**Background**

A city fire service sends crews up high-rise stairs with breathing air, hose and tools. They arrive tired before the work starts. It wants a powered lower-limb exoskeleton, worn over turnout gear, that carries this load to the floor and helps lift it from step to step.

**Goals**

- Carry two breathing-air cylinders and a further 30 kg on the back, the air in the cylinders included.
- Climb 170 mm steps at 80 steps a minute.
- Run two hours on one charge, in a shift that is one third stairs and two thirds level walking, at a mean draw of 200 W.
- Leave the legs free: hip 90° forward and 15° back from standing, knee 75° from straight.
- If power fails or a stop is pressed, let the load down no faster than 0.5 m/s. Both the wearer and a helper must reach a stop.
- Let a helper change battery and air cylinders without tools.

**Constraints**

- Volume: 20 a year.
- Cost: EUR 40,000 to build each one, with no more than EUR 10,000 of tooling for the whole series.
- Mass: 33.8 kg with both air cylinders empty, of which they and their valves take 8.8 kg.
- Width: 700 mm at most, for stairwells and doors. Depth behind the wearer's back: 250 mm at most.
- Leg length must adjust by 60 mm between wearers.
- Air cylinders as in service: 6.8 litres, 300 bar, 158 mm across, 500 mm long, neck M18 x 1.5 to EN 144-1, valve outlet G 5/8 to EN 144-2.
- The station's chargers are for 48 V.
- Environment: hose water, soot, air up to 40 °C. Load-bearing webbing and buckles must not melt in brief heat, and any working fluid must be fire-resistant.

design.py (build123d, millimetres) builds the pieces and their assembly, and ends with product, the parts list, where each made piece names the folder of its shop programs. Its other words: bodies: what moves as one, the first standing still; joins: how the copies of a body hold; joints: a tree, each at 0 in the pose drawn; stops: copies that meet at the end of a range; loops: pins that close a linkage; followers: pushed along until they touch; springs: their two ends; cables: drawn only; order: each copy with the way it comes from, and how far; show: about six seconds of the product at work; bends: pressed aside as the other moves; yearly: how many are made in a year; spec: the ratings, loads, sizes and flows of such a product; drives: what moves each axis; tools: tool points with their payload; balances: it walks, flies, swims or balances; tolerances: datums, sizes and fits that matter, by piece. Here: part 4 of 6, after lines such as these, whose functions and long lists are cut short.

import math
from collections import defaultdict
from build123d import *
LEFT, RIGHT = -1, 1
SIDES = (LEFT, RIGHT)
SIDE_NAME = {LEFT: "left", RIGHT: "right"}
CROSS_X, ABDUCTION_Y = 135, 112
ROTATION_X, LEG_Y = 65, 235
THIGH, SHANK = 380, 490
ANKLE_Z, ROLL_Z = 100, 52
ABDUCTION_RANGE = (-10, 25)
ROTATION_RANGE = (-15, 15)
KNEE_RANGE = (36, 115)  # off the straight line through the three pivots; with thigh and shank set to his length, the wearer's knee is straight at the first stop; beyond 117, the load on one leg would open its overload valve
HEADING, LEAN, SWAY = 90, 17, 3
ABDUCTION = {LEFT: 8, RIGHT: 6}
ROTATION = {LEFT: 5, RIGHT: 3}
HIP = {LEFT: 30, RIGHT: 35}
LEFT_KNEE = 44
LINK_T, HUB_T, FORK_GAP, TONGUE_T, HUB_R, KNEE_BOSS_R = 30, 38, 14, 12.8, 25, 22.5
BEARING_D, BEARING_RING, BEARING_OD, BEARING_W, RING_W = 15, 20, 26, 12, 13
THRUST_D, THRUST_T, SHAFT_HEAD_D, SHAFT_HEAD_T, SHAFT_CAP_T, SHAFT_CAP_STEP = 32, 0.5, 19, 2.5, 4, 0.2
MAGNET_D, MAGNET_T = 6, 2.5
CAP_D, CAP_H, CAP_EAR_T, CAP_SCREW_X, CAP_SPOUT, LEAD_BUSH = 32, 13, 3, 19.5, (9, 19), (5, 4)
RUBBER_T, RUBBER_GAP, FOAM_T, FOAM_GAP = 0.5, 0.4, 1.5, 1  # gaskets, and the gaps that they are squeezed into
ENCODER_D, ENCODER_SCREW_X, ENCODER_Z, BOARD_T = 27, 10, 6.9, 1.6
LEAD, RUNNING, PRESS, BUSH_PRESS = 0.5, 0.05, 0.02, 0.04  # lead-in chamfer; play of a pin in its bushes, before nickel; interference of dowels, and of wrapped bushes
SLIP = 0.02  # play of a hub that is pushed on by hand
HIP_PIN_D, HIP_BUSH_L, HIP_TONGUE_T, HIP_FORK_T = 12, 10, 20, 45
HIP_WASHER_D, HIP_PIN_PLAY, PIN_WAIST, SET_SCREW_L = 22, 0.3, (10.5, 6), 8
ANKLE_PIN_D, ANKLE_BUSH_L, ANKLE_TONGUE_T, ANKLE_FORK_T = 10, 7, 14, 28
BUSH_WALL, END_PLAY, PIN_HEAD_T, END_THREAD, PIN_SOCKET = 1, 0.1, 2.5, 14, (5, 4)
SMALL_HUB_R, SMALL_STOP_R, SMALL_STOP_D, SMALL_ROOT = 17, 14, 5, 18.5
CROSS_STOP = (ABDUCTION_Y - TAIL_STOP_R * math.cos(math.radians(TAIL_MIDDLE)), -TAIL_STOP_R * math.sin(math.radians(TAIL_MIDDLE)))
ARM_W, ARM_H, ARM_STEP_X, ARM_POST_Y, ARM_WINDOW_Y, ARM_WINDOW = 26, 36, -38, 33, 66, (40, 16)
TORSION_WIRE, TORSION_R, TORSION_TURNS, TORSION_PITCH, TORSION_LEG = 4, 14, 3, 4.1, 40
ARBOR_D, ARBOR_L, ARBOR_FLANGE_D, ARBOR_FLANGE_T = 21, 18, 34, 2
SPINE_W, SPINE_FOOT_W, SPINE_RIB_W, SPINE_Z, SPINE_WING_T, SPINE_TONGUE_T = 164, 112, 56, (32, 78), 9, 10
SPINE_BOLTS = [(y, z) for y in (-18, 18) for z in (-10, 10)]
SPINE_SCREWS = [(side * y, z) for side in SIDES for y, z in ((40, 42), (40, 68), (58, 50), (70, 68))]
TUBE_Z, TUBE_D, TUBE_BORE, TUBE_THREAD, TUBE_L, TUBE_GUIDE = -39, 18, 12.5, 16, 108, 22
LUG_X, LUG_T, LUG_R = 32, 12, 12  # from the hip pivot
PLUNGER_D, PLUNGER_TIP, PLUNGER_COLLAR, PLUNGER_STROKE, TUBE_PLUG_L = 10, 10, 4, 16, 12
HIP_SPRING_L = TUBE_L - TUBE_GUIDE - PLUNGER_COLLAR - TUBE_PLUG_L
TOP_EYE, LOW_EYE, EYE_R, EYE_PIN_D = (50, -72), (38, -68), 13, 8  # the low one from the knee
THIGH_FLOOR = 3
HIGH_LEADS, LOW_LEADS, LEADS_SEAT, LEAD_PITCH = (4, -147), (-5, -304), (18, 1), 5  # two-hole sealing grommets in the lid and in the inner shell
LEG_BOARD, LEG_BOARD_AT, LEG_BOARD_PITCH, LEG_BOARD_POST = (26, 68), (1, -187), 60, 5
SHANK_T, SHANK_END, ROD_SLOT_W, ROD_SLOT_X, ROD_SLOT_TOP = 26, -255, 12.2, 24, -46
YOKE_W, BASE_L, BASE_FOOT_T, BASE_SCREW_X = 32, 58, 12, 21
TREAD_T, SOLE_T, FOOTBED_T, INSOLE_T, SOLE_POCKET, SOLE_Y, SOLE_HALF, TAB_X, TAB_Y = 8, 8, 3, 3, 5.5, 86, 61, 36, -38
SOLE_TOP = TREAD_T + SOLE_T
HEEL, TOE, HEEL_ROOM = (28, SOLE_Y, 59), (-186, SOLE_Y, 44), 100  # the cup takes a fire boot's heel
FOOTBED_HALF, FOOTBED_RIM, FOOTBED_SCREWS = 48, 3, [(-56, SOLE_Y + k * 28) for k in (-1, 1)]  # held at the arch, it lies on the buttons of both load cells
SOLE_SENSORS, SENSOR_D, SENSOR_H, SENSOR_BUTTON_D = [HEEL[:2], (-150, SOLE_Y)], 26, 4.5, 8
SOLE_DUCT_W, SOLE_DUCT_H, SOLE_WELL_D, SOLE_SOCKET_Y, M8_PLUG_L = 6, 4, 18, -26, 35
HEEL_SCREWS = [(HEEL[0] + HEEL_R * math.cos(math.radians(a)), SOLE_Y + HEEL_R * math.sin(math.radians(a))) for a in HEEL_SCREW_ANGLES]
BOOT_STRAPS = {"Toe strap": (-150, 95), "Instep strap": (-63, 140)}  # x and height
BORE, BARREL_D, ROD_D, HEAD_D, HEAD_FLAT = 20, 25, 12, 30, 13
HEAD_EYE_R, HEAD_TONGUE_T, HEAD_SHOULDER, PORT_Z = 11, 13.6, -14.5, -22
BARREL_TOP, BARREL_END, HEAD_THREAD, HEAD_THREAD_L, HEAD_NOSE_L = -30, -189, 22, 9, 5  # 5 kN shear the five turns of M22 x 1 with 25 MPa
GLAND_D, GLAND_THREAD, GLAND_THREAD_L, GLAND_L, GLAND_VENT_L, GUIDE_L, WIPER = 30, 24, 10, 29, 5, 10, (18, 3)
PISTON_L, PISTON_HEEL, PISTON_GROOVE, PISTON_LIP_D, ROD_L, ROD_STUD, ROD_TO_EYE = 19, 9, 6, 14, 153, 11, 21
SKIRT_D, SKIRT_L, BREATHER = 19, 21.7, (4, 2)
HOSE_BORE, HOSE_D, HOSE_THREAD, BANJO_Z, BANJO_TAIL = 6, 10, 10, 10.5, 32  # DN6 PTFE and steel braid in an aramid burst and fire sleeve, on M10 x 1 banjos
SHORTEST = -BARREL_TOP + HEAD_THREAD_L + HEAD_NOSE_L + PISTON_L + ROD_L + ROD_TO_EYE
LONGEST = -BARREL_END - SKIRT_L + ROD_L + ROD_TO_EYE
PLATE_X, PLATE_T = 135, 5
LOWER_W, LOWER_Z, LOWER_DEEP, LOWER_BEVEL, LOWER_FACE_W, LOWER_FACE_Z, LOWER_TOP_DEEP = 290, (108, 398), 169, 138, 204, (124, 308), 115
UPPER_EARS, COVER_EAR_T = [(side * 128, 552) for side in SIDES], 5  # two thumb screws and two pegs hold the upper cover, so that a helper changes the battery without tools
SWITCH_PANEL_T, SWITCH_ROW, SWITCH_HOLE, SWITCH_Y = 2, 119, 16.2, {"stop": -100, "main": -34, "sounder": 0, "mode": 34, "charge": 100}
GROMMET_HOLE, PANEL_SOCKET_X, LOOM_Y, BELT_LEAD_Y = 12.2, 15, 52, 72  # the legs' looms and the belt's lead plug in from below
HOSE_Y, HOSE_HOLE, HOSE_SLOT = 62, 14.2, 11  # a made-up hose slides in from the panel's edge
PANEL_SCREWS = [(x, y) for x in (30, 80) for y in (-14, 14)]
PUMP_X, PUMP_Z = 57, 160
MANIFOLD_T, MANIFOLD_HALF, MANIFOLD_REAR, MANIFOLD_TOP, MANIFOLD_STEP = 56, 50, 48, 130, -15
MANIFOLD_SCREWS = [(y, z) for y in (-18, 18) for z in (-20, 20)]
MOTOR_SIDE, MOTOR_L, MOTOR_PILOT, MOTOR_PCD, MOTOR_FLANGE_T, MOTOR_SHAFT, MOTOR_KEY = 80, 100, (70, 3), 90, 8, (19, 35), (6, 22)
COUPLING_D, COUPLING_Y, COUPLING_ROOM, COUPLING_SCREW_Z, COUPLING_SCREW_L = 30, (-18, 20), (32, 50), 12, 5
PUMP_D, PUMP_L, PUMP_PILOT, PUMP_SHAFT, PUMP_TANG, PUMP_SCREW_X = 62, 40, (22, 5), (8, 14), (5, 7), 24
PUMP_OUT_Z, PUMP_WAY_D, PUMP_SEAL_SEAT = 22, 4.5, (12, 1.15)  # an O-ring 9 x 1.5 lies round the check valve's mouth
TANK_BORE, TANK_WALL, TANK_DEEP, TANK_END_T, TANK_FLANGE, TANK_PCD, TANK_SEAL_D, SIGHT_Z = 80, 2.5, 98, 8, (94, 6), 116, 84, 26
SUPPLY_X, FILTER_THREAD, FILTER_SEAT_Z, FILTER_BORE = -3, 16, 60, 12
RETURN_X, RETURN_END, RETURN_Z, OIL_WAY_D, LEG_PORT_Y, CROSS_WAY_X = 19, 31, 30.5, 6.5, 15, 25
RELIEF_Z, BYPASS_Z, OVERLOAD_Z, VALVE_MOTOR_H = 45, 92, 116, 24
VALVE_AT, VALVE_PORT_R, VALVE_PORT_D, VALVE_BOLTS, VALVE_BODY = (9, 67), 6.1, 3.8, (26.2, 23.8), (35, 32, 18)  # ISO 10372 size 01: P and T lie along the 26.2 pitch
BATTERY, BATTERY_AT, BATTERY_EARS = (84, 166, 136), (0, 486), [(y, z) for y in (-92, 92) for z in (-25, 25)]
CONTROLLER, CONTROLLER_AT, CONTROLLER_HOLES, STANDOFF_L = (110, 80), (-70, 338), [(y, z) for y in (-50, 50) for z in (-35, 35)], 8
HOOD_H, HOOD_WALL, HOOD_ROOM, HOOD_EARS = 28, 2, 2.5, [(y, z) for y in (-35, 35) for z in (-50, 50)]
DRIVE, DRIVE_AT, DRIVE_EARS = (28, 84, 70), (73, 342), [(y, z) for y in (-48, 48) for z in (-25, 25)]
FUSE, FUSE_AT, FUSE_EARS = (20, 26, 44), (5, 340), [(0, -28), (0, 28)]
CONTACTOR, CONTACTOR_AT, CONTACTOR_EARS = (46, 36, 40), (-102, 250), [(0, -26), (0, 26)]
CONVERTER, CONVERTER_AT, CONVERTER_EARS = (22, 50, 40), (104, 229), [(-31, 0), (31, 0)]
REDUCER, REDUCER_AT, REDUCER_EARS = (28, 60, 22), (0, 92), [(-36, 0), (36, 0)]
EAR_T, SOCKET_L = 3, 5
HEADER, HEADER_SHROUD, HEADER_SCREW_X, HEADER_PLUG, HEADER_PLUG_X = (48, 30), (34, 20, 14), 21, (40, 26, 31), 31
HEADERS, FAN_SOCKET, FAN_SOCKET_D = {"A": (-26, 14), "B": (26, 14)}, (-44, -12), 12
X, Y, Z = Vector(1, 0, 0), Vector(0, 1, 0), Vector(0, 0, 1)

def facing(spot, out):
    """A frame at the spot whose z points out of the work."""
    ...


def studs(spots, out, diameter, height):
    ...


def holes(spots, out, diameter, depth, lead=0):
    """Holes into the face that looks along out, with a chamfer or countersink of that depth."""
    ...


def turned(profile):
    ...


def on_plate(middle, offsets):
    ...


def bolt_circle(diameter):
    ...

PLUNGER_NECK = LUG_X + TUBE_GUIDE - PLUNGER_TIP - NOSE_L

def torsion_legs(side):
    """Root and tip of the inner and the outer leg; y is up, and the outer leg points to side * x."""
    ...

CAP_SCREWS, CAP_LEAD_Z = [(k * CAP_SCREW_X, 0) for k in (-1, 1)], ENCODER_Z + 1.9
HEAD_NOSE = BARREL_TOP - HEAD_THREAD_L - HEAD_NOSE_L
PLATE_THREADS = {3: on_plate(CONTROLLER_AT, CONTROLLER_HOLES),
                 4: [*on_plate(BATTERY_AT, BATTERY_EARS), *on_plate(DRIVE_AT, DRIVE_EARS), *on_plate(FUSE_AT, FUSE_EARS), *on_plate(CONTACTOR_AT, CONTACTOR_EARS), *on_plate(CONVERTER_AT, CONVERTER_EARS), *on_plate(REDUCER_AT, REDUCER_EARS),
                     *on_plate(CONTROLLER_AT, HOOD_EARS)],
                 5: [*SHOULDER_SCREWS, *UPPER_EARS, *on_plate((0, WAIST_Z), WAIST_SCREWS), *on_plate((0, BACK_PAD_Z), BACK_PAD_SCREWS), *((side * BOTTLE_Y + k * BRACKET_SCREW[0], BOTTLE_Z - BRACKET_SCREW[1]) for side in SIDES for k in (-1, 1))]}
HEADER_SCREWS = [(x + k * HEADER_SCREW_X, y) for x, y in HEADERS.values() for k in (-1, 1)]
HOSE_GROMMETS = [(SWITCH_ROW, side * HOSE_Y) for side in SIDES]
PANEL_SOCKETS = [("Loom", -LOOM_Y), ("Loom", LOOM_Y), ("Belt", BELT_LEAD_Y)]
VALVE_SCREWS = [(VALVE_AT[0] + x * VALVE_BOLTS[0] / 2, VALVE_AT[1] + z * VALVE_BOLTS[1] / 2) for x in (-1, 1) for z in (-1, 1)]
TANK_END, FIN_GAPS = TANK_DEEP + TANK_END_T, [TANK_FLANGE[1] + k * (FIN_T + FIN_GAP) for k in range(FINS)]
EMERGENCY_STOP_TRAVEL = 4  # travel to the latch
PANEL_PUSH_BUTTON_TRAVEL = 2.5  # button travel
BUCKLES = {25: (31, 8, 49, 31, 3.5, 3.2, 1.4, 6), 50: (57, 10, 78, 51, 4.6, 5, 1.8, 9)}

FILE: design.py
def buckle_socket(size):
    wide, high, _, socket_l, slot, bar, wall, mouth = BUCKLES[size]
    deep = socket_l - 1.6 * bar - slot  # the pocket for the prongs
    with BuildPart() as socket:
        with BuildSketch():
            with Locations((-socket_l / 2, 0)):
                RectangleRounded(socket_l, wide, 0.1 * wide)
            for side in (-1, 1):  # bays where fingers reach the prongs
                with Locations((-mouth - 0.45 * (deep - mouth), side * wide * 0.62)):
                    Ellipse(0.42 * (deep - mouth), 0.27 * wide, mode=Mode.SUBTRACT)
        extrude(amount=high)
        with BuildSketch(Plane.XZ):  # side view: thinner towards the strap
            Polygon((0, 0), (0, high), (-deep * 0.7, high), (-socket_l, 0.72 * high), (-socket_l, 0.28 * high), (-deep * 0.7, 0), align=None)
        extrude(amount=wide, both=True, mode=Mode.INTERSECT)
        fillet(socket.faces().sort_by(Axis.Z)[-1].edges() + socket.faces().sort_by(Axis.Z)[0].edges(), 0.06 * high)
        with Locations((-deep / 2, 0, high / 2)):
            Box(deep, 0.84 * wide, high - 2 * wall, mode=Mode.SUBTRACT)
        with Locations((-mouth - 0.43 * (deep - mouth), 0, high / 2)):  # the windows at the sides
            Box(0.86 * (deep - mouth), wide + 1, high - 2 * wall, mode=Mode.SUBTRACT)
        with Locations((-socket_l + bar + slot / 2, 0)):
            Box(slot, size + 1, 3 * high, mode=Mode.SUBTRACT)
    return socket.part


def buckle_plug(size):
    wide, high, long, socket_l, slot, bar, wall, mouth = BUCKLES[size]
    tip, base = socket_l - 1.6 * bar - slot - 1, long - socket_l
    arm, thick = 0.42 * wide - 0.2, 0.09 * wide
    with BuildPart() as plug:
        with BuildSketch(Plane.XY.offset(wall + 0.2)):
            for side in (-1, 1):  # prongs, each with a shoulder behind the socket's mouth
                with BuildLine():
                    Polyline((1, side * (arm - thick)), (1, side * arm), (-mouth - 0.2, side * arm), (-mouth - 0.2, side * wide / 2))
                    Spline((-mouth - 0.2, side * wide / 2), (-0.5 * (mouth + tip), side * 0.47 * wide), (-tip, side * 0.24 * wide))
                    Polyline((-tip, side * 0.24 * wide), (-tip, side * 0.17 * wide), (-0.5 * (mouth + tip), side * (arm - thick)), (1, side * (arm - thick)))
                make_face()
            with Locations((1 - tip * 0.42, 0)):
                Rectangle(tip * 0.84, 0.12 * wide)  # the guide between them
        extrude(amount=high - 2 * wall - 0.4)
        with BuildSketch(Plane.XZ):  # side view of the half that stays outside
            Polygon((0.1, 0), (0.1, high), (0.2 * base, high), (base, 0.7 * high), (base, 0.3 * high), (0.2 * base, 0), align=None)
        extrude(amount=wide / 2, both=True)
        fillet(plug.edges().group_by(Axis.X)[-1].filter_by(Axis.Z), 0.1 * wide)
        with Locations(*[(base - bar - slot / 2 - k * (bar + slot), 0) for k in (0, 1)]):
            Box(slot, size + 1, 3 * high, mode=Mode.SUBTRACT)
    return plug.part


ROD_END_D = 8  # bore in the ball (H7)
ROD_END_TH = 8  # thread
ROD_END_PITCH = 1.25  # thread pitch
ROD_END_B = 12  # ball width
ROD_END_C = 9  # eye width
ROD_END_HEAD = 24  # eye diameter
ROD_END_BALL = 15.88  # ball diameter
ROD_END_H = 42  # ball's centre to the end of the stud
ROD_END_TL = 25  # thread length


def make_rod_end_body():
    with BuildPart() as body:
        with Locations(Location((0, 0, 0), (90, 0, 0))):
            Cylinder(ROD_END_HEAD / 2, ROD_END_C)
        fillet(body.edges().filter_by(GeomType.CIRCLE), ROD_END_C * 0.15)
        with BuildSketch(Plane.XZ):  # half of the neck and stud, turned about z
            with BuildLine():
                Polyline((0, -ROD_END_BALL / 4 - ROD_END_HEAD / 4), (ROD_END_TH * 0.58, -ROD_END_BALL / 4 - ROD_END_HEAD / 4), (ROD_END_TH * 0.56, -ROD_END_HEAD / 2 - ROD_END_PITCH), (ROD_END_TH / 2, ROD_END_TL - ROD_END_H), (ROD_END_TH / 2, ROD_END_PITCH - ROD_END_H), (ROD_END_TH / 2 - ROD_END_PITCH * 0.7, -ROD_END_H), (0, -ROD_END_H), close=True)
            make_face()
        revolve(axis=Axis.Z)
        with Locations(Location((0, ROD_END_C / 2, 0), (90, 0, 0)), Location((0, -ROD_END_C / 2, 0), (90, 0, 0))):
            Cylinder(ROD_END_BALL * 0.35 + ROD_END_HEAD * 0.15, ROD_END_C * 0.1, mode=Mode.SUBTRACT)  # the race lies a little below the eye's faces
        Sphere(ROD_END_BALL / 2 + 0.03, mode=Mode.SUBTRACT)
    return body.part


def make_rod_end_ball():
    with BuildPart() as ball:
        Sphere(ROD_END_BALL / 2)
        Box(ROD_END_BALL, ROD_END_B, ROD_END_BALL, mode=Mode.INTERSECT)
        with Locations(Location((0, 0, 0), (90, 0, 0))):
            Cylinder(ROD_END_D / 2, ROD_END_B, mode=Mode.SUBTRACT)
    return ball.part


ROD_SEAL_ID = 12  # groove diameter, on the piston
ROD_SEAL_OD = 20  # bore diameter
ROD_SEAL_H = 5  # height of the seal
ROD_SEAL_FLARE = 0.6  # of the outer lip, once the inner one is on the piston: the bore squeezes the lips by 13 percent


def make_rod_seal_seal():
    r, w = ROD_SEAL_ID / 2, (ROD_SEAL_OD - ROD_SEAL_ID) / 2
    m = r + w / 2
    with BuildPart() as seal:
        with BuildSketch(Plane.XZ):
            with BuildLine():  # heel, outer lip, the open U, inner lip; the flanks stand back behind the lips
                Polyline((m, 0.55 * ROD_SEAL_H), (m - 0.2 * w, ROD_SEAL_H), (r + 0.12 * w, ROD_SEAL_H), (r, 0.82 * ROD_SEAL_H), (r + 0.05 * w, 0.4 * ROD_SEAL_H), (r + 0.02 * w, 0.06 * ROD_SEAL_H), (r + 0.07 * w, 0),
                         (r + 0.93 * w, 0), (r + 0.98 * w, 0.06 * ROD_SEAL_H), (r + 0.95 * w, 0.4 * ROD_SEAL_H), (r + w + ROD_SEAL_FLARE, 0.82 * ROD_SEAL_H), (r + 0.88 * w, ROD_SEAL_H), (m + 0.2 * w, ROD_SEAL_H), (m, 0.55 * ROD_SEAL_H))
            make_face()
            fillet(vertices().sort_by(lambda v: abs(v.X - m) + abs(v.Z - 0.55 * ROD_SEAL_H))[0], 0.1 * w)
        revolve(axis=Axis.Z)
    return seal.part


CIRCULAR_GX_RING = 2  # pins on the circle
CIRCULAR_GX_PC = 7.6  # pins' circle
CIRCULAR_GX_PIND = 2  # pin diameter
CIRCULAR_GX_THREAD = 16  # thread, pitch 1 mm
CIRCULAR_GX_FRONT = 11.5  # from the panel's back to the front end
CIRCULAR_GX_FLANGE = 19  # flange diameter
CIRCULAR_GX_FT = 2.5  # flange thickness
CIRCULAR_GX_REAR = 16  # diameter behind the flange
CIRCULAR_GX_BACK = 7.5  # from the panel's back to the insert's end
CIRCULAR_GX_CUP = 4.5  # length of the solder cups
CIRCULAR_GX_L = 23.5  # length overall
CIRCULAR_GX_INSIDE = 13.2  # bore for the plug
CIRCULAR_GX_NUT = 18  # nut across flats
CIRCULAR_GX_NUTT = 2  # nut thickness


def make_circular_gx_shell():
    with BuildPart() as shell:
        with BuildSketch(Plane.XY.offset(-CIRCULAR_GX_BACK)):
            Circle(CIRCULAR_GX_REAR / 2)
        extrude(amount=CIRCULAR_GX_BACK)
        with BuildSketch(Plane.XY.offset(-CIRCULAR_GX_FT)):
            Circle(CIRCULAR_GX_FLANGE / 2)
        extrude(amount=CIRCULAR_GX_FT)
        with BuildSketch():
            Circle(CIRCULAR_GX_THREAD / 2)
        extrude(amount=CIRCULAR_GX_FRONT)
        chamfer(shell.faces().sort_by(Axis.Z)[-1].edges(), 0.4)
        Cylinder(CIRCULAR_GX_INSIDE / 2, 3 * CIRCULAR_GX_L, mode=Mode.SUBTRACT)
        with Locations((0, CIRCULAR_GX_INSIDE / 2, 0)):  # the slot for the plug's key
            Box(2.2, 1.2, CIRCULAR_GX_FRONT + 1, align=(Align.CENTER, Align.CENTER, Align.MIN), mode=Mode.SUBTRACT)
    return shell.part


def make_circular_gx_insert():
    with BuildPart() as insert:
        with Locations((0, 0, -CIRCULAR_GX_BACK)):
            Cylinder(CIRCULAR_GX_INSIDE / 2 + PRESS / 2, CIRCULAR_GX_BACK + 1, align=(Align.CENTER, Align.CENTER, Align.MIN))
        with PolarLocations(CIRCULAR_GX_PC / 2, CIRCULAR_GX_RING, start_angle=90 + 180 / CIRCULAR_GX_RING):
            Cylinder(CIRCULAR_GX_PIND / 2 - PRESS / 2, 3 * CIRCULAR_GX_L, mode=Mode.SUBTRACT)
    return insert.part


def make_circular_gx_pins():
    with BuildPart() as pins:
        with BuildSketch(Plane.XY.offset(-CIRCULAR_GX_BACK - CIRCULAR_GX_CUP)):
            with PolarLocations(CIRCULAR_GX_PC / 2, CIRCULAR_GX_RING, start_angle=90 + 180 / CIRCULAR_GX_RING):
                Circle(CIRCULAR_GX_PIND / 2)
        extrude(amount=CIRCULAR_GX_L - 2)
        chamfer(pins.faces().group_by(Axis.Z)[-1].edges(), 0.2 * CIRCULAR_GX_PIND)
        with BuildSketch(Plane.XY.offset(-CIRCULAR_GX_BACK - CIRCULAR_GX_CUP)):  # hollow ends for the solder
            with PolarLocations(CIRCULAR_GX_PC / 2, CIRCULAR_GX_RING, start_angle=90 + 180 / CIRCULAR_GX_RING):
                Circle(0.32 * CIRCULAR_GX_PIND)
        extrude(amount=CIRCULAR_GX_CUP - 0.5, mode=Mode.SUBTRACT)
    return pins.part


def make_circular_gx_nut():
    with BuildPart() as nut:
        with BuildSketch(Plane.XY.offset(2)):
            RegularPolygon(CIRCULAR_GX_NUT / 2, 6, major_radius=False)
            Circle(CIRCULAR_GX_THREAD / 2 + 0.04, mode=Mode.SUBTRACT)
        extrude(amount=CIRCULAR_GX_NUTT)
    return nut.part


HEXAGON_STANDOFF_MALE_M = 3  # both threads, major diameter
HEXAGON_STANDOFF_MALE_PITCH = 0.5  # thread pitch
HEXAGON_STANDOFF_MALE_L = 8  # length of the hexagon, the height that it gives
HEXAGON_STANDOFF_MALE_STUD = 5  # stud length
HEXAGON_STANDOFF_MALE_AF = 5.5  # width across flats
HEXAGON_STANDOFF_MALE_DEPTH = 6  # female thread depth


def make_hexagon_standoff_male_standoff():
    up, down = (Align.CENTER, Align.CENTER, Align.MIN), (Align.CENTER, Align.CENTER, Align.MAX)
    with BuildPart() as standoff:
        Cylinder(0.59 * HEXAGON_STANDOFF_MALE_AF, HEXAGON_STANDOFF_MALE_L, align=up)
        chamfer(standoff.edges().filter_by(GeomType.CIRCLE), 0.08 * HEXAGON_STANDOFF_MALE_AF)  # turned ends, which cut the hexagon's corners
        with BuildSketch():
            RegularPolygon(HEXAGON_STANDOFF_MALE_AF / 2, 6, major_radius=False, rotation=30)
        extrude(amount=HEXAGON_STANDOFF_MALE_L, mode=Mode.INTERSECT)
        with Locations((0, 0, HEXAGON_STANDOFF_MALE_L)):
            Cylinder(HEXAGON_STANDOFF_MALE_M / 2, HEXAGON_STANDOFF_MALE_DEPTH, align=down, mode=Mode.SUBTRACT)  # female thread, at its major diameter
        Cylinder(HEXAGON_STANDOFF_MALE_M / 2 - 0.65 * HEXAGON_STANDOFF_MALE_PITCH, 1.5 * HEXAGON_STANDOFF_MALE_PITCH, align=down)  # undercut
        with Locations((0, 0, -1.5 * HEXAGON_STANDOFF_MALE_PITCH)):
            Cylinder(HEXAGON_STANDOFF_MALE_M / 2, HEXAGON_STANDOFF_MALE_STUD - 1.5 * HEXAGON_STANDOFF_MALE_PITCH, align=down)  # stud
        chamfer(standoff.edges().group_by(Axis.Z)[0], 0.6 * HEXAGON_STANDOFF_MALE_PITCH)
    return standoff.part


# By the hole in the panel: hole, panel thickness, bore, flange diameter, flange thickness
GROMMET_SIZES = {8: (8, 1.5, 5, 12, 1.8), 12: (12, 2, 5, 16, 2), 14: (14, 2, 10, 18, 2)}


def grommet(hole, panel, bore, outside, flange):
    top, bottom, r, soft = flange, -panel - flange, outside / 2, 0.4 * flange
    return turned([(bore / 2, bottom, soft / 2), (r, bottom, soft), (r, -panel, soft), (hole / 2, -panel), (hole / 2, 0), (r, 0, soft), (r, top, soft), (bore / 2, top, soft / 2)])


def lead_grommet(*leads):
    """Solid but for a hole that grips each lead."""
    hole, panel, _, outside, flange = GROMMET_SIZES[12]
    with BuildPart() as part:
        add(grommet(hole, panel, 2, outside, flange))
        studs([(0, 0, flange)], -Z, 4, panel + 2 * flange)
        for k, lead in zip((-1, 1), leads):
            holes([(k * LEAD_PITCH / 2, 0, flange)], Z, lead, panel + 2 * flange)
    return part.part



def leg_frames(back, side, knee):
    link = back * Pos(CROSS_X, side * ABDUCTION_Y, 0) * Rot(side * ABDUCTION[side], 0, 0)
    block = link * Pos(ROTATION_X - CROSS_X, side * (LEG_Y - ABDUCTION_Y), 0) * Rot(0, 0, -side * ROTATION[side]) * Pos(-ROTATION_X, 0, 0)
    thigh = block * Rot(0, HIP[side], 0)
    shank = thigh * Pos(0, 0, -THIGH) * Rot(0, -knee, 0)
    up = (Location((0, 0, 0), shank.orientation).inverse() * Pos(Z)).position
    ankle, roll = math.degrees(math.atan2(up.X, up.Z)), -math.degrees(math.asin(up.Y))
    yoke = shank * Pos(0, 0, -SHANK) * Rot(0, ankle, 0)
    base = yoke * Pos(0, 0, ROLL_Z - ANKLE_Z) * Rot(roll, 0, 0)
    reach = (thigh.inverse() * shank * Pos(LOW_EYE[0], 0, LOW_EYE[1])).position - Vector(TOP_EYE[0], 0, TOP_EYE[1])
    cylinder = thigh * Pos(TOP_EYE[0], 0, TOP_EYE[1]) * Rot(0, math.degrees(math.atan2(-reach.X, -reach.Z)), 0)
    return dict(link=link, block=block, thigh=thigh, shank=shank, yoke=yoke, base=base, foot=base * Pos(0, 0, -ROLL_Z), cylinder=cylinder, rod=cylinder * Pos(0, 0, -reach.length),
                knee=knee, ankle=ankle, roll=roll, length=reach.length)


def knee_on_floor(back, side):
    straighter, bent = KNEE_RANGE[0], 90
    for _ in range(30):
        knee = (straighter + bent) / 2
        straighter, bent = (knee, bent) if leg_frames(back, side, knee)["foot"].position.Z < 0 else (straighter, knee)
    return knee


TILT = Rot(0, 0, HEADING) * Rot(SWAY, -LEAN, 0)
BACK = Pos(0, 0, -leg_frames(TILT, LEFT, LEFT_KNEE)["foot"].position.Z) * TILT
LEGS = {LEFT: leg_frames(BACK, LEFT, LEFT_KNEE), RIGHT: leg_frames(BACK, RIGHT, knee_on_floor(BACK, RIGHT))}
PLATE = BACK * Pos(PLATE_X, 0, 0)
MANIFOLD = PLATE * Pos(PUMP_X, 0, PUMP_Z)
REARWARD, FLIPPED = Plane.YZ.location, Rot(180, 0, 0)
RELIEF_BAR, OVERLOAD_BAR, TANK_BAR = 160, 175, 6  # the pump's limit; each leg's, at which a knee gives way with 5.5 kN; and the tank's

# ---------------------------------------------------------------- where each copy goes, and in what order

places, bodies, screw_sizes = defaultdict(list), defaultdict(list, back=[]), {}
order, joins, joints, stops, loops, followers, springs, pressed, drives, flows, cables = ([] for _ in range(11))


def point(frame, spot=(0, 0, 0)):
    return [round(v, 3) for v in (frame * Pos(Vector(spot))).position]


def way(frame, direction):
    return [round(v, 6) for v in (frame * Pos(Vector(direction).normalized())).position - frame.position]


def put(piece, body, *frames):
    """Places copies of a piece on a body, and gives their names."""
    names = [f"{piece}-{len(places[piece]) + k + 1}" for k in range(len(frames))]
    places[piece] += frames
    bodies[body] += names
    return names


def comes(steps, names, frame, direction, travel):
    steps.append({"put": names, "from": way(frame, direction), "travel": travel})


def comes_by(steps, names, frame, *moves):
    """Several straight moves (direction, length), from its place outward."""
    steps.append({"put": names, "path": [[round(length * v, 3) for v in way(frame, direction)] for direction, length in moves]})


def fit(steps, piece, body, frames, travel=20, direction=Z, join=None, to=None):
    """Places copies that go in together where they come the same way, each from its own z unless another direction is given; gives the first one's name."""
    frames = frames if isinstance(frames, list) else [frames]
    names, batches = put(piece, body, *frames), defaultdict(list)
    for name, frame in zip(names, frames):
        batches[tuple(way(frame, direction))].append(name)
        if join:
            joins.append([name, to, join])
    steps += [{"put": batch, "from": list(source), "travel": travel} for source, batch in batches.items()]
    return names[0]


def fit_unit(steps, parts, frame, travel, direction=Z):
    """The parts (piece, body) of one bought unit go in together."""
    names = [put(piece, body, frame)[0] for piece, body in parts]
    comes(steps, names, frame, direction, travel)
    return names


def lay(steps, piece, body, frame, how, join=None, *to):
    """A strap, tie or seal that has no straight way in."""
    name = put(piece, body, frame)[0]
    steps.append({"put": [name], "in_place": how})
    joins.extend([name, other, join] for other in to)
    return name


def group(steps, name, own_steps, frame, direction, travel):
    steps.append({"group": name, "steps": own_steps})
    comes(steps, ["@" + name], frame, direction, travel)


SCREW_NAMES = {"ISO4762": "Cap screw", "ISO7380": "Button screw", "ISO10642": "Countersunk screw"}
CAP, BUTTON, SUNK = SCREW_NAMES
WASHERS = {4: (4.3, 12, 1), 5: (5.3, 15, 1), 6: (6.4, 18, 1.6)}


def screws(steps, standard, size, length, body, frame, spots, out, washer=False, clear=2):
    frames = [frame * facing(spot, out) for spot in spots]
    if washer:
        fit(steps, f"Large washer M{size}", body, frames, 3 + clear)
        frames = [seat * Pos(0, 0, WASHERS[size][2]) for seat in frames]
    piece = f"{SCREW_NAMES[standard]} M{size}x{length}"
    screw_sizes[piece] = (standard, size, length)
    return fit(steps, piece, body, frames, length + clear)


def buckled(steps, size, body, frame, straps):
    """A buckle from its middle, with x along it, and the straps (piece, frame) round the bars of its socket and its plug."""
    # The socket's strap is sewn into a loop round its bar. The plug's is laced through two slots, pulled to length by its tail and held by friction
    _, thick, long, socket_l, *_ = BUCKLES[size]
    shift = socket_l - long / 2
    halves = fit_unit(steps, [(f"Buckle {size} {half}", body) for half in ("socket", "plug")], frame * Pos(shift, 0, -thick / 2), 10)
    return [lay(steps, piece, body, place, "threaded", "tie", half) for half, (piece, place) in zip(halves, straps)]


def hinge(name, on, moves, frame, spot, axis, limits=None, now=0, between=None, **words):
    joints.append({"name": name, "type": "hinge", "on": on, "moves": moves, "at": point(frame, spot), "axis": way(frame, axis), **words})
    if limits:
        joints[-1]["range"] = [round(end - now, 2) for end in limits]
        stops.extend({"joint": name, "at": end, "between": between} for end in joints[-1]["range"] if between)


def passive(side, **lifted):
    drawn = {"abduction": ABDUCTION[side], "hip": HIP[side], "knee": LEGS[side]["knee"]}
    return {"holds_by": "load", "after": {f"{SIDE_NAME[side]} {joint}": round(angle - drawn[joint], 1) for joint, angle in (lifted or {"hip": 70, "knee": 100}).items()}}


def button(name, frame, travel):
    joints.append({"name": name, "type": "slide", "on": "back", "moves": name, "at": point(frame), "axis": way(frame, -Z), "range": [0, travel]})


def bushes(steps, piece, body, tongue, frame, spot, axis, thick):
    fit(steps, piece, body, [frame * facing(Vector(spot) + out * (thick / 2), out) for out in (axis, -axis)], 12, join="press", to=tongue)


def plain_pivot(steps, piece, body, frame, spot, out, fork, play=(0, END_PLAY)):
    """The pin's head lies toward out, and its end screw on the other side."""
    fit(steps, piece, body, frame * facing(Vector(spot) + out * (fork / 2 + play[0]), out), fork + 2)
    screws(steps, BUTTON, 6, 12, body, frame, [Vector(spot) - out * (fork / 2 + play[1])], -out, washer=True)


def fork_bushes(steps, body, fork, frame, spot, axis):
    fit(steps, "Hip bush", body, [frame * facing(Vector(spot) + out * (HIP_FORK_T / 2 - HIP_BUSH_L), out) for out in (axis, -axis)], 12, join="press", to=fork)


def hip_washers(body, frame, spot, axis, source):
    comes(order, put("Hip washer", body, *(frame * facing(Vector(spot) + out * (HIP_TONGUE_T / 2), out) for out in (axis, -axis))), frame, source, 40)


def lock_pin(body, frame, spot, out):
    fit(order, "Set screw M5x8", body, frame * facing(Vector(spot) + out * (PIN_WAIST[0] / 2 + SET_SCREW_L), out), 16)


def needle_pivot(steps, name, side, fork, cheeks, tongue, frame, lead, shaft, widths, washers_from):
    """Thrust washers into the fork, bearings from both sides, the shaft from the inner side, and the encoder over its magnet; the lead leaves up (1) or down (-1)."""
    outer, (hub, gap, thick) = Y * side, widths
    ring_end = thick / 2 + RING_W
    comes(steps, put("Thrust washer", tongue, *(frame * facing(out * (thick / 2), out) for out in (Y, -Y))), frame, washers_from, 45)
    for out, cheek in zip((outer, -outer), cheeks):
        rings = fit_unit(steps, [("Bearing outer ring", fork)], frame * facing(out * (gap / 2), out), 14)
        joins.append([rings[0], cheek, "press"])
        fit(steps, "Bearing inner ring", tongue, frame * facing(out * (thick / 2), out), 15)
    seat = lambda y: frame * Pos(0, -side * y, 0) * Rot(side * 90, 0, 0) * Rot(0, 0, 90 - 90 * side * lead)
    face = seat(hub / 2 + RUBBER_GAP)
    shaft = fit(steps, shaft, tongue, seat(ring_end), hub + 2)
    fit(steps, "Thrust washer", tongue, frame * facing(outer * (ring_end + SHAFT_CAP_STEP - THRUST_T), outer), 5)
    fit(steps, "Shaft cap", tongue, frame * facing(outer * ring_end, outer), 5)
    screws(steps, SUNK, 6, 16, tongue, frame, [outer * (ring_end + SHAFT_CAP_T)], outer)
    fit(steps, "Encoder magnet", tongue, seat(ring_end + SHAFT_HEAD_T - MAGNET_T), 5, join="glue", to=shaft)
    fit(steps, "Encoder gasket", fork, seat(hub / 2 + RUBBER_GAP / 2), 5)
    cap = []
    encoder_cap = fit(cap, "Encoder cap", fork, face)
    fit(cap, "Lead bush", fork, face * facing((0, CAP_SPOUT[1] - LEAD_BUSH[1], CAP_LEAD_Z), Y), 6, join="press", to=encoder_cap)
    fit(cap, "Encoder board", fork, face * Pos(0, 0, ENCODER_Z) * FLIPPED, 10)
    fit(cap, "Board screw", fork, [face * Pos(k * ENCODER_SCREW_X, 0, ENCODER_Z - BOARD_T) * FLIPPED for k in (-1, 1)], 12)
    group(steps, name + " encoder", cap, face, Z, 10)
    screws(steps, CAP, 3, 10, fork, face, [(x, y, CAP_EAR_T) for x, y in CAP_SCREWS], Z, clear=2 * CAP_H)


# Back plate and pelvis
CROSS = BACK * Pos(CROSS_X, 0, 0)
crossmember = fit(order, "Crossmember", "back", CROSS)
for abduction_y in (-ABDUCTION_Y, ABDUCTION_Y):
    fork_bushes(order, "back", crossmember, CROSS, (0, abduction_y, 0), X)
fit(order, "Dowel 5x18", "back", [CROSS * Pos(HIP_FORK_T / 2 - 9, 0, z) * REARWARD for z in (-10, 10)], 12, join="press", to=crossmember)
fit(order, "Spine", "back", PLATE, 30, X)
screws(order, CAP, 6, 20, "back", CROSS, [(HIP_FORK_T / 2 + SPINE_TONGUE_T, y, z) for y, z in SPINE_BOLTS], X)
back_plate = fit(order, "Back plate", "back", PLATE, 30, -X)


def from_front(size, length, spots):
    screws(order, SUNK, size, length, "back", PLATE, [(-PLATE_T, y, z) for y, z in spots], -X)


from_front(5, 12, SPINE_SCREWS)


def build_hydraulic_unit():
    steps, half = [], MANIFOLD_T / 2
    motor, pump = MANIFOLD * Pos(0, -half, 0) * Rot(90, 0, 0), MANIFOLD * Pos(0, half, 0) * Rot(-90, 0, 0)
    fit(steps, "Manifold", "back", MANIFOLD)
    outlet = pump * Pos(0, -PUMP_OUT_Z, -PUMP_SEAL_SEAT[1])
    fit(steps, "Check valve", "back", outlet, 10)
    fit(steps, "Pump seal", "back", outlet * Pos(0, 0, PUMP_SEAL_SEAT[1] / 2), 5)
    driving = []
    case, shaft = fit_unit(driving, [("Motor case", "back"), ("Motor shaft", "pump")], motor, 40)
    coupling = motor * Pos(0, 0, -half - COUPLING_Y[0]) * Rot(0, 180, 0)
    fit(driving, "Coupling", "pump", coupling, 30)
    fit(driving, "Set screw M5x5", "pump", coupling * facing(((MOTOR_SHAFT[0] - SLIP) / 2 + COUPLING_SCREW_L, 0, COUPLING_SCREW_Z), X), 10)
    group(steps, "motor", driving, motor, Z, 55)
    screws(steps, CAP, 5, 16, "back", motor, [p + Z * MOTOR_FLANGE_T for p in bolt_circle(MOTOR_PCD)], Z)
    comes(steps, put("Pump case", "back", pump) + put("Pump shaft", "pump", pump * Rot(0, 0, 180)), pump, Z, 25)
    screws(steps, CAP, 5, 50, "back", pump, [(k * PUMP_SCREW_X, 0, PUMP_L) for k in (-1, 1)], Z)
    fit(steps, "Tank seal", "back", pump * Pos(0, 0, -0.75), 55)
    tank = []
    fit(tank, "Tank", "back", pump * Rot(0, 0, 180))
    fit(tank, "Bladder", "back", pump * Pos(0, 0, TANK_DEEP), 115, -Z)
    fit(tank, "Bladder nut", "back", pump * Pos(0, 0, TANK_END), 10)
    fit(tank, "Level window", "back", pump * Pos(0, -SIGHT_Z, TANK_END), 12)
    group(steps, "tank", tank, pump, Z, 55)
    screws(steps, CAP, 4, 14, "back", pump, [p + Z * TANK_FLANGE[1] for p in bolt_circle(TANK_PCD)], Z)
    fit(steps, "Filter", "back", MANIFOLD * Pos(SUPPLY_X, 0, MANIFOLD_TOP), 80)
    fit(steps, "Filling plug", "back", MANIFOLD * Pos(RETURN_X, 0, MANIFOLD_TOP), 14)
    for piece, x, z in (("Port plug", CROSS_WAY_X, OVERLOAD_Z), ("Oil thermometer", CROSS_WAY_X, BYPASS_Z), ("Pressure sensor", SUPPLY_X, BYPASS_Z)):
        fit(steps, piece, "back", MANIFOLD * facing((x, -half, z), -Y), 10)
    fit(steps, "Relief valve", "back", MANIFOLD * facing((MANIFOLD_REAR, 0, RELIEF_Z), X), 45)
    for piece, z in (("Overload valve", OVERLOAD_Z), ("Bypass valve", BYPASS_Z)):
        fit(steps, piece, "back", [MANIFOLD * facing((MANIFOLD_REAR, side * LEG_PORT_Y, z), X) for side in SIDES], 38)
    for side in SIDES:
        fit(steps, "Banjo fitting", "back", manifold_banjo(side), 10)
        fit(steps, "Servo valve", "back", MANIFOLD * Pos(VALVE_AT[0], side * half, VALVE_AT[1]) * Rot(-side * 90, 0, 0))
        screws(steps, CAP, 4, 25, "back", MANIFOLD, [(x, side * (half + VALVE_BODY[2]), z) for x, z in VALVE_SCREWS], Y * side)
    panel = []
    fit(panel, "Switch panel", "back", SWITCH_PANEL)
    fit(panel, "Hose grommet", "back", [SWITCH_PANEL * Pos(x, y, SWITCH_PANEL_T) for x, y in HOSE_GROMMETS], 8)
    for kind, y in PANEL_SOCKETS:
        fit(panel, f"{kind} socket", "back", panel_socket(y), 15, -Z)
        fit(panel, "Socket nut", "back", panel_socket(y), 12)
    under = {name: SWITCH_PANEL * Pos(SWITCH_ROW, y, 0) * FLIPPED for name, y in SWITCH_Y.items()}
    fit_unit(panel, [("Stop button body", "back"), ("Stop button head", "stop button")], under["stop"], 30)
    button("stop button", under["stop"], EMERGENCY_STOP_TRAVEL)
    fit(panel, "Stop button nut", "back", under["stop"], 30, -Z)
    fit(panel, "Stop button contacts", "back", under["stop"], 30, -Z)
    for name in ("main", "mode"):
        fit_unit(panel, [("Switch body", "back"), ("Switch button", f"{name} switch")], under[name], 36)
        button(f"{name} switch", under[name], PANEL_PUSH_BUTTON_TRAVEL)
        fit(panel, "Switch nut", "back", under[name], 36, -Z)
    fit(panel, "Sounder", "back", under["sounder"], 26)
    fit(panel, "Sounder nut", "back", under["sounder"], 26, -Z)
    socket = under["charge"] * Pos(0, 0, -SWITCH_PANEL_T)
    shell, insert, pins = fit_unit(panel, [(f"Charging socket {part}", "back") for part in ("shell", "insert", "pins")], socket, 15, -Z)
    joins.extend([[insert, shell, "press"], [pins, insert, "press"]])
    fit(panel, "Charging socket nut", "back", socket, 15)
    group(steps, "switches", panel, SWITCH_PANEL, -Z, 50)
    screws(steps, BUTTON, 4, 8, "back", SWITCH_PANEL, [(x, y, 0) for x, y in PANEL_SCREWS], -Z)
    group(order, "hydraulic unit", steps, PLATE, X, 80)
    from_front(5, 16, on_plate((0, PUMP_Z), MANIFOLD_SCREWS))
    hinge("pump", "back", "pump", MANIFOLD, (0, -half, 0), Y)
    drives.append({"joint": "pump", "by": [case, shaft], "rated": 2.4, "peak": 4.8, "speed": 18000})


def manifold_banjo(side):
    return MANIFOLD * Pos(VALVE_AT[0], side * LEG_PORT_Y, MANIFOLD_TOP) * Rot(0, 0, side * math.degrees(math.atan2(HOSE_Y - LEG_PORT_Y, SWITCH_ROW - PUMP_X - VALVE_AT[0])))


def panel_socket(y):
    return SWITCH_PANEL * Pos(PANEL_SOCKET_X, y, 0) * FLIPPED


SWITCH_PANEL = PLATE * Pos(0, 0, LOWER_Z[0])

# Electrics and the air reducer
UNITS = {"Battery dock": (BATTERY_AT, BATTERY_EARS), "Servo drive": (DRIVE_AT, DRIVE_EARS), "Fuse holder": (FUSE_AT, FUSE_EARS),
         "Contactor": (CONTACTOR_AT, CONTACTOR_EARS), "Converter": (CONVERTER_AT, CONVERTER_EARS), "Air reducer": (REDUCER_AT, REDUCER_EARS)}
for unit, (middle, ears) in UNITS.items():
    if unit == "Battery dock":
        fit_unit(order, [(unit, "back"), ("Battery", "back")], PLATE * Pos(0, *middle), 150, X)
    else:
        fit(order, unit, "back", PLATE * Pos(0, *middle), 150, X)
    screws(order, CAP, 4, 8, "back", PLATE, [(EAR_T, y, z) for y, z in on_plate(middle, ears)], X)
fit(order, "Standoff", "back", [PLATE * Pos(0, y, z) * REARWARD for y, z in PLATE_THREADS[3]], 10)
HOOD = PLATE * Pos(0, *CONTROLLER_AT) * REARWARD


def build_controller():
    steps = []
    board = fit(steps, "Controller board", "back", HOOD * Pos(0, 0, STANDOFF_L))
    for piece, spot in (*((f"Header {key}", spot) for key, spot in HEADERS.items()), ("Fan socket", FAN_SOCKET)):
        fit(steps, piece, "back", HOOD * Pos(*spot, STANDOFF_L + BOARD_T), 10, join="solder", to=board)
    group(order, "controller", steps, HOOD, Z, 60)
    screws(order, CAP, 3, 6, "back", PLATE, [(STANDOFF_L + BOARD_T, y, z) for y, z in PLATE_THREADS[3]], X)
    fit(order, "Hood gasket", "back", HOOD * Pos(0, 0, FOAM_T / 2), 45, join="glue", to=back_plate)
    fit(order, "Controller hood", "back", HOOD, 45)
    screws(order, BUTTON, 4, 10, "back", HOOD, [(x, y, COVER_EAR_T) for x, y in HOOD_EARS], Z)
    screws(order, BUTTON, 3, 8, "back", HOOD, [(x, y, HOOD_H) for x, y in HEADER_SCREWS], Z)
    fit(order, "Socket nut", "back", HOOD * Pos(*FAN_SOCKET, HOOD_H), 12)


def plug_in():
    """Once the hydraulic unit and the legs are on, and before the covers."""
    for key, spot in HEADERS.items():
        fit(order, f"Header plug {key}", "back", HOOD * Pos(*spot, HEADER_PLUG_X), 14, join="snap", to=f"Header {key}-1")
    fit(order, "Fan plug", "back", HOOD * Pos(*FAN_SOCKET, HOOD_H), 8)
    for kind, y in PANEL_SOCKETS:
        fit(order, f"{kind} plug", "back", panel_socket(y), 8)


build_controller()
build_hydraulic_unit()

def build_hip(side):
    leg, name = LEGS[side], SIDE_NAME[side]
    link_body, block_body, plunger_body = f"{name} hip link", f"{name} hip block", f"{name} plunger"
    link, block, arm_y = leg["link"], leg["block"], side * (LEG_Y - ABDUCTION_Y)
    rotation, half = (ROTATION_X - CROSS_X, arm_y, 0), HIP_FORK_T / 2

    buffer = fit(order, "Hip buffer", "back", CROSS * Plane((0, side * ABDUCTION_Y, 0), x_dir=Y * -side, z_dir=X * -side).location, 55, -Y, join="glue", to=crossmember)
    steps = []
    hip_link = fit(steps, "Hip link", link_body, link * Rot(90 - side * 90, 0, 0))
    fork_bushes(steps, link_body, hip_link, link, rotation, Z)
    rotation_stop = fit(steps, "Dowel 5x45", link_body, link * Pos(rotation[0] + SMALL_STOP_R, arm_y, -half), 47, join="press", to=hip_link)
    group(order, link_body, steps, link, Y * side, 70)
    pivot = CROSS * Pos(0, side * ABDUCTION_Y, 0)
    hip_washers(link_body, link, (0, 0, 0), X, -Z)
    fit(order, "Hip pin", link_body, link * facing((-half - HIP_PIN_PLAY, 0, 0), -X), 48)
    lock_pin(link_body, link, (0, 0, 0), -Z)
    abduction_stop = fit(order, "Dowel 8x55", "back", CROSS * Pos(-half, side * CROSS_STOP[0], CROSS_STOP[1]) * REARWARD, 48, join="press", to=crossmember)
    fit(order, "Spring post", link_body, link * Pos(HIP_TONGUE_T / 2, side * ARM_POST_Y, 0) * REARWARD, 15)
    coil = pivot * Pos(half + HIP_PIN_PLAY + TORSION_WIRE / 2 + 0.1, 0, 0) * REARWARD
    spring = fit(order, f"{name.title()} abduction spring", "back", coil, 40, -Y)
    fit(order, "Spring arbor", link_body, link * Pos(half + HIP_PIN_PLAY, 0, 0) * REARWARD, 22)
    screws(order, BUTTON, 6, 30, link_body, link, [(half + HIP_PIN_PLAY + ARBOR_L + ARBOR_FLANGE_T, 0, 0)], X)
    (_, inner_tip), (_, outer_tip) = torsion_legs(side)
    springs.append({"copy": spring, "from": ["back", point(coil, inner_tip)], "to": [link_body, point(coil, outer_tip)]})
    pressed.append([buffer, hip_link])
    hinge(f"{name} abduction", "back", link_body, link, (0, 0, 0), X * side, ABDUCTION_RANGE, ABDUCTION[side], [hip_link, abduction_stop], **passive(side))

    hip_block = fit(order, "Hip block", block_body, block, 40, -X)
    hip_washers(block_body, block, (ROTATION_X, 0, 0), Z, Y * side)
    plain_pivot(order, "Hip pin", block_body, block, (ROTATION_X, 0, 0), -Z, HIP_FORK_T, (HIP_PIN_PLAY, HIP_PIN_PLAY))
    lock_pin(block_body, block, (ROTATION_X, 0, 0), Y * side)
    tube, seat = block * Pos(LUG_X, 0, TUBE_Z) * REARWARD, TUBE_GUIDE + PLUNGER_COLLAR
    steps = []
    spring_tube = fit(steps, "Spring tube", block_body, tube)
    fit(steps, "Plunger bush", block_body, tube, 22, -Z, join="press", to=spring_tube)
    plunger = fit(steps, "Plunger", plunger_body, tube * Pos(0, 0, TUBE_GUIDE - PLUNGER_NECK), 135)
    nose = fit(steps, "Plunger nose", plunger_body, tube * Pos(0, 0, TUBE_GUIDE - PLUNGER_NECK), 10, -Z, join="press", to=plunger)
    spring = fit(steps, "Hip spring", block_body, tube * Pos(0, 0, seat), 90)
    plug = fit(steps, "Spring plug", block_body, tube * Pos(0, 0, TUBE_L), 15)
    group(order, f"{name} hip spring", steps, tube, Z, 40)
    springs.append({"copy": spring, "from": [plunger_body, point(tube, Z * seat)], "to": [block_body, point(tube, Z * (seat + HIP_SPRING_L))]})
    hinge(f"{name} rotation", link_body, block_body, link, rotation, Z * -side, ROTATION_RANGE, ROTATION[side], [hip_block, rotation_stop], **passive(side, knee=100))
    joints.append({"name": plunger_body, "type": "slide", "on": block_body, "moves": plunger_body, "at": point(tube), "axis": way(tube, Z), "range": [0, PLUNGER_STROKE]})
    stops.extend({"joint": plunger_body, "at": end, "between": [plunger, other]} for end, other in ((0, spring_tube), (PLUNGER_STROKE, plug)))
    for y in (ARM_WINDOW_Y - 8, ARM_WINDOW_Y + 8):
        lay(order, "Hip tie", link_body, link * Pos(0, side * y, 0) * Plane.XZ.location, "tied", "tie", hip_link)
    return hip_block, nose


def cylinder_banjo(side):
    """On the side away from the wearer."""
    return LEGS[side]["cylinder"] * Pos(0, side * HEAD_FLAT, PORT_Z) * Rot(0, 10, 0) * Rot(-side * 90, 0, 0) * Rot(0, 0, 180)


def build_cylinder(side):
    """Gives the two copies that meet at full stroke."""
    leg, name = LEGS[side], SIDE_NAME[side]
    body, rod_body, cylinder, rod = f"{name} cylinder", f"{name} rod", leg["cylinder"], leg["rod"]
    shoulder, floor = rod * Pos(0, 0, ROD_TO_EYE + ROD_L), cylinder * Pos(0, 0, BARREL_END)
    steps, head_steps, piston_steps, gland_steps = [], [], [], []
    barrel = fit(steps, "Barrel", body, cylinder)
    head = fit(head_steps, "Cylinder head", body, cylinder)
    fit(head_steps, "Eye bush", body, cylinder * facing((0, -6, 0), Y), 15, join="press", to=head)
    lay(head_steps, "Head seal", body, cylinder * Pos(0, 0, HEAD_NOSE + 2.3), "opened")
    group(steps, f"{name} cylinder head", head_steps, cylinder, Z, 16)
    fit(piston_steps, "Piston rod", rod_body, shoulder)
    piston = fit(piston_steps, "Piston", rod_body, shoulder, ROD_STUD + SKIRT_L + 2)
    fit(piston_steps, "Piston seal", rod_body, shoulder * Pos(0, 0, PISTON_HEEL), 12)
    group(steps, f"{name} piston", piston_steps, cylinder, -Z, 160)
    gland = fit(gland_steps, "Gland", body, floor)
    fit(gland_steps, "Rod guide", body, floor * Pos(0, 0, -GLAND_VENT_L - GUIDE_L), 16, -Z, join="press", to=gland)
    fit(gland_steps, "Rod wiper", body, floor * Pos(0, 0, GLAND_THREAD_L - GLAND_L), 6, -Z, join="press", to=gland)
    fit(gland_steps, "Breather", body, floor * facing((GLAND_D / 2 - 0.5 - BREATHER[1], 0, -GLAND_VENT_L / 2), X), 5, join="press", to=gland)
    group(steps, f"{name} gland", gland_steps, cylinder, -Z, 160)
    end_steps = []
    fit_unit(end_steps, [("Rod end body", rod_body), ("Rod end ball", f"{name} shank")], rod * Rot(0, 180, 0), 10)
    fit(end_steps, "Rod nut", rod_body, rod * Pos(0, 0, ROD_TO_EYE - 4), 28)
    group(steps, f"{name} rod end", end_steps, rod, -Z, 24)
    fit(steps, "Pressure sensor", body, cylinder * facing((HEAD_FLAT, 0, PORT_Z), X), 10)
    fit(steps, "Port plug", body, cylinder * facing((0, -side * HEAD_FLAT, PORT_Z), Y * -side), 10)
    group(order, body, steps, cylinder, X, 50)
    for pin, fork_body, frame, thick in (("Top eye pin", f"{name} thigh", cylinder, LINK_T), ("Low eye pin", f"{name} shank", rod, SHANK_T)):
        fit(order, pin, fork_body, frame * facing((0, side * thick / 2, 0), Y * side), thick + 5)
        fit(order, "E-clip", fork_body, frame * Pos(0, -side * (thick / 2 + END_PLAY + 0.05), 0) * Rot(side * 90, 0, 0) * Rot(0, 0, 180), 12, -X)
    fit(order, "Banjo fitting", body, cylinder_banjo(side), 10)
    hinge(body, f"{name} thigh", body, cylinder, (0, 0, 0), Y, (-15, 15))
    stroke = [round(end - leg["length"], 2) for end in (SHORTEST, LONGEST)]
    joints.append({"name": rod_body, "type": "slide", "on": body, "moves": rod_body, "at": point(floor), "axis": way(cylinder, -Z), "range": stroke})
    stops.extend({"joint": rod_body, "at": end, "between": pair} for end, pair in zip(stroke, ([piston, head], [piston, gland])))
    loops.append({"between": [rod_body, f"{name} shank"], "at": point(rod), "axis": way(rod, Y)})
    flows.append({"of": "oil", "bar": OVERLOAD_BAR, "in": point(cylinder_banjo(side), (BANJO_TAIL - 2, 0, BANJO_Z)), "out": point(cylinder, (0, 0, HEAD_NOSE - 10)), "bore": 5})
    # The pump, less slip and the valves' leakage, gives 2.5 l/min at its rated speed (130 mm/s), and 3.5 l/min for one stroke; 80 stair steps of 25 cm3 a minute take 2 l/min.
    drives.append({"joint": rod_body, "by": [barrel, piston], "rated": 4080, "peak": 5000, "speed": 130})
    return [piston, gland]


def build_foot(side):
    leg, name = LEGS[side], SIDE_NAME[side]
    body, foot, steps = f"{name} foot", leg["foot"], []
    under = lambda spots, z: [(x, -side * y, z) for x, y in spots]
    either = Rot(90 + side * 90, 0, 0)
    plate = fit(steps, f"{name.title()} sole plate", body, foot * Pos(0, 0, TREAD_T))
    base = fit(steps, "Ankle base", body, leg["base"])
    stop = fit(steps, "Dowel 5x28", body, leg["base"] * facing((-ANKLE_FORK_T / 2, 0, -SMALL_STOP_R), X), 30, join="press", to=base)
    screws(steps, SUNK, 6, 20, body, foot, [(k * BASE_SCREW_X, 0, TREAD_T) for k in (-1, 1)], -Z)
    cup_steps = []
    cup = fit(cup_steps, "Heel cup", body, foot * Pos(HEEL[0], -side * SOLE_Y, SOLE_TOP))
    fit(cup_steps, "Insert M3", body, [foot * facing(spot, -Z) for spot in under(HEEL_SCREWS, SOLE_TOP)], 8, join="press", to=cup)
    group(steps, f"{name} heel cup", cup_steps, foot, Z, 20)
    screws(steps, SUNK, 3, 14, body, foot, under(HEEL_SCREWS, TREAD_T), -Z)
    fit(steps, "Tread", body, foot * Pos(0, 0, TREAD_T / 2) * either, 10, Z * side, join="glue", to=plate)
    socket = foot * Pos(0, -side * SOLE_SOCKET_Y, SOLE_TOP)
    fit(steps, "Sole socket", body, socket, 8)
    fit(steps, "Sole sensor", body, [foot * Pos(spot) for spot in under(SOLE_SENSORS, SOLE_TOP - SENSOR_H)], 10)
    fit(steps, "Large washer M4", body, [foot * Pos(spot) for spot in under(FOOTBED_SCREWS, SOLE_TOP)], 5)
    bed_top = SOLE_TOP + FOAM_GAP + FOOTBED_T
    for piece, z, join in (("Footbed gasket", SOLE_TOP + FOAM_T / 2, "glue"), ("Footbed", bed_top - FOOTBED_T / 2, None)):
        footbed = fit(steps, piece, body, foot * Pos(0, 0, z) * either, 35, Z * -side, join=join, to=plate)
    screws(steps, BUTTON, 4, 10, body, foot, under(FOOTBED_SCREWS, bed_top), Z)
    fit(steps, "Insole", body, foot * Pos(0, 0, bed_top + INSOLE_T / 2) * either, 30, Z * -side, join="glue", to=footbed)
    for piece, (x, height) in BOOT_STRAPS.items():
        middle = foot * Pos(x, -side * SOLE_Y, SOLE_TOP) * REARWARD
        halves = buckled(steps, 25, body, middle * Pos(0, height, 0) * Rot(-90, 0, 0), [(piece, middle * Rot(0, turn, 0)) for turn in (180, 0)])
        joins.extend([half, plate, "tie"] for half in halves)
    fit(steps, "Instep pad", body, middle, 60, join="sew", to=halves[0])
    group(order, body, steps, leg["base"], -Z, 40)
    plain_pivot(order, "Ankle pin", body, leg["base"], (0, 0, 0), -X, ANKLE_FORK_T)
    fit(order, "Sole plug", body, socket, 8)
    return stop


def leg_board(side):
    return LEGS[side]["thigh"] * Pos(LEG_BOARD_AT[0], side * (LINK_T / 2 - THIGH_FLOOR - LEG_BOARD_POST), LEG_BOARD_AT[1]) * Rot(side * 90, 0, 90 - side * 90)
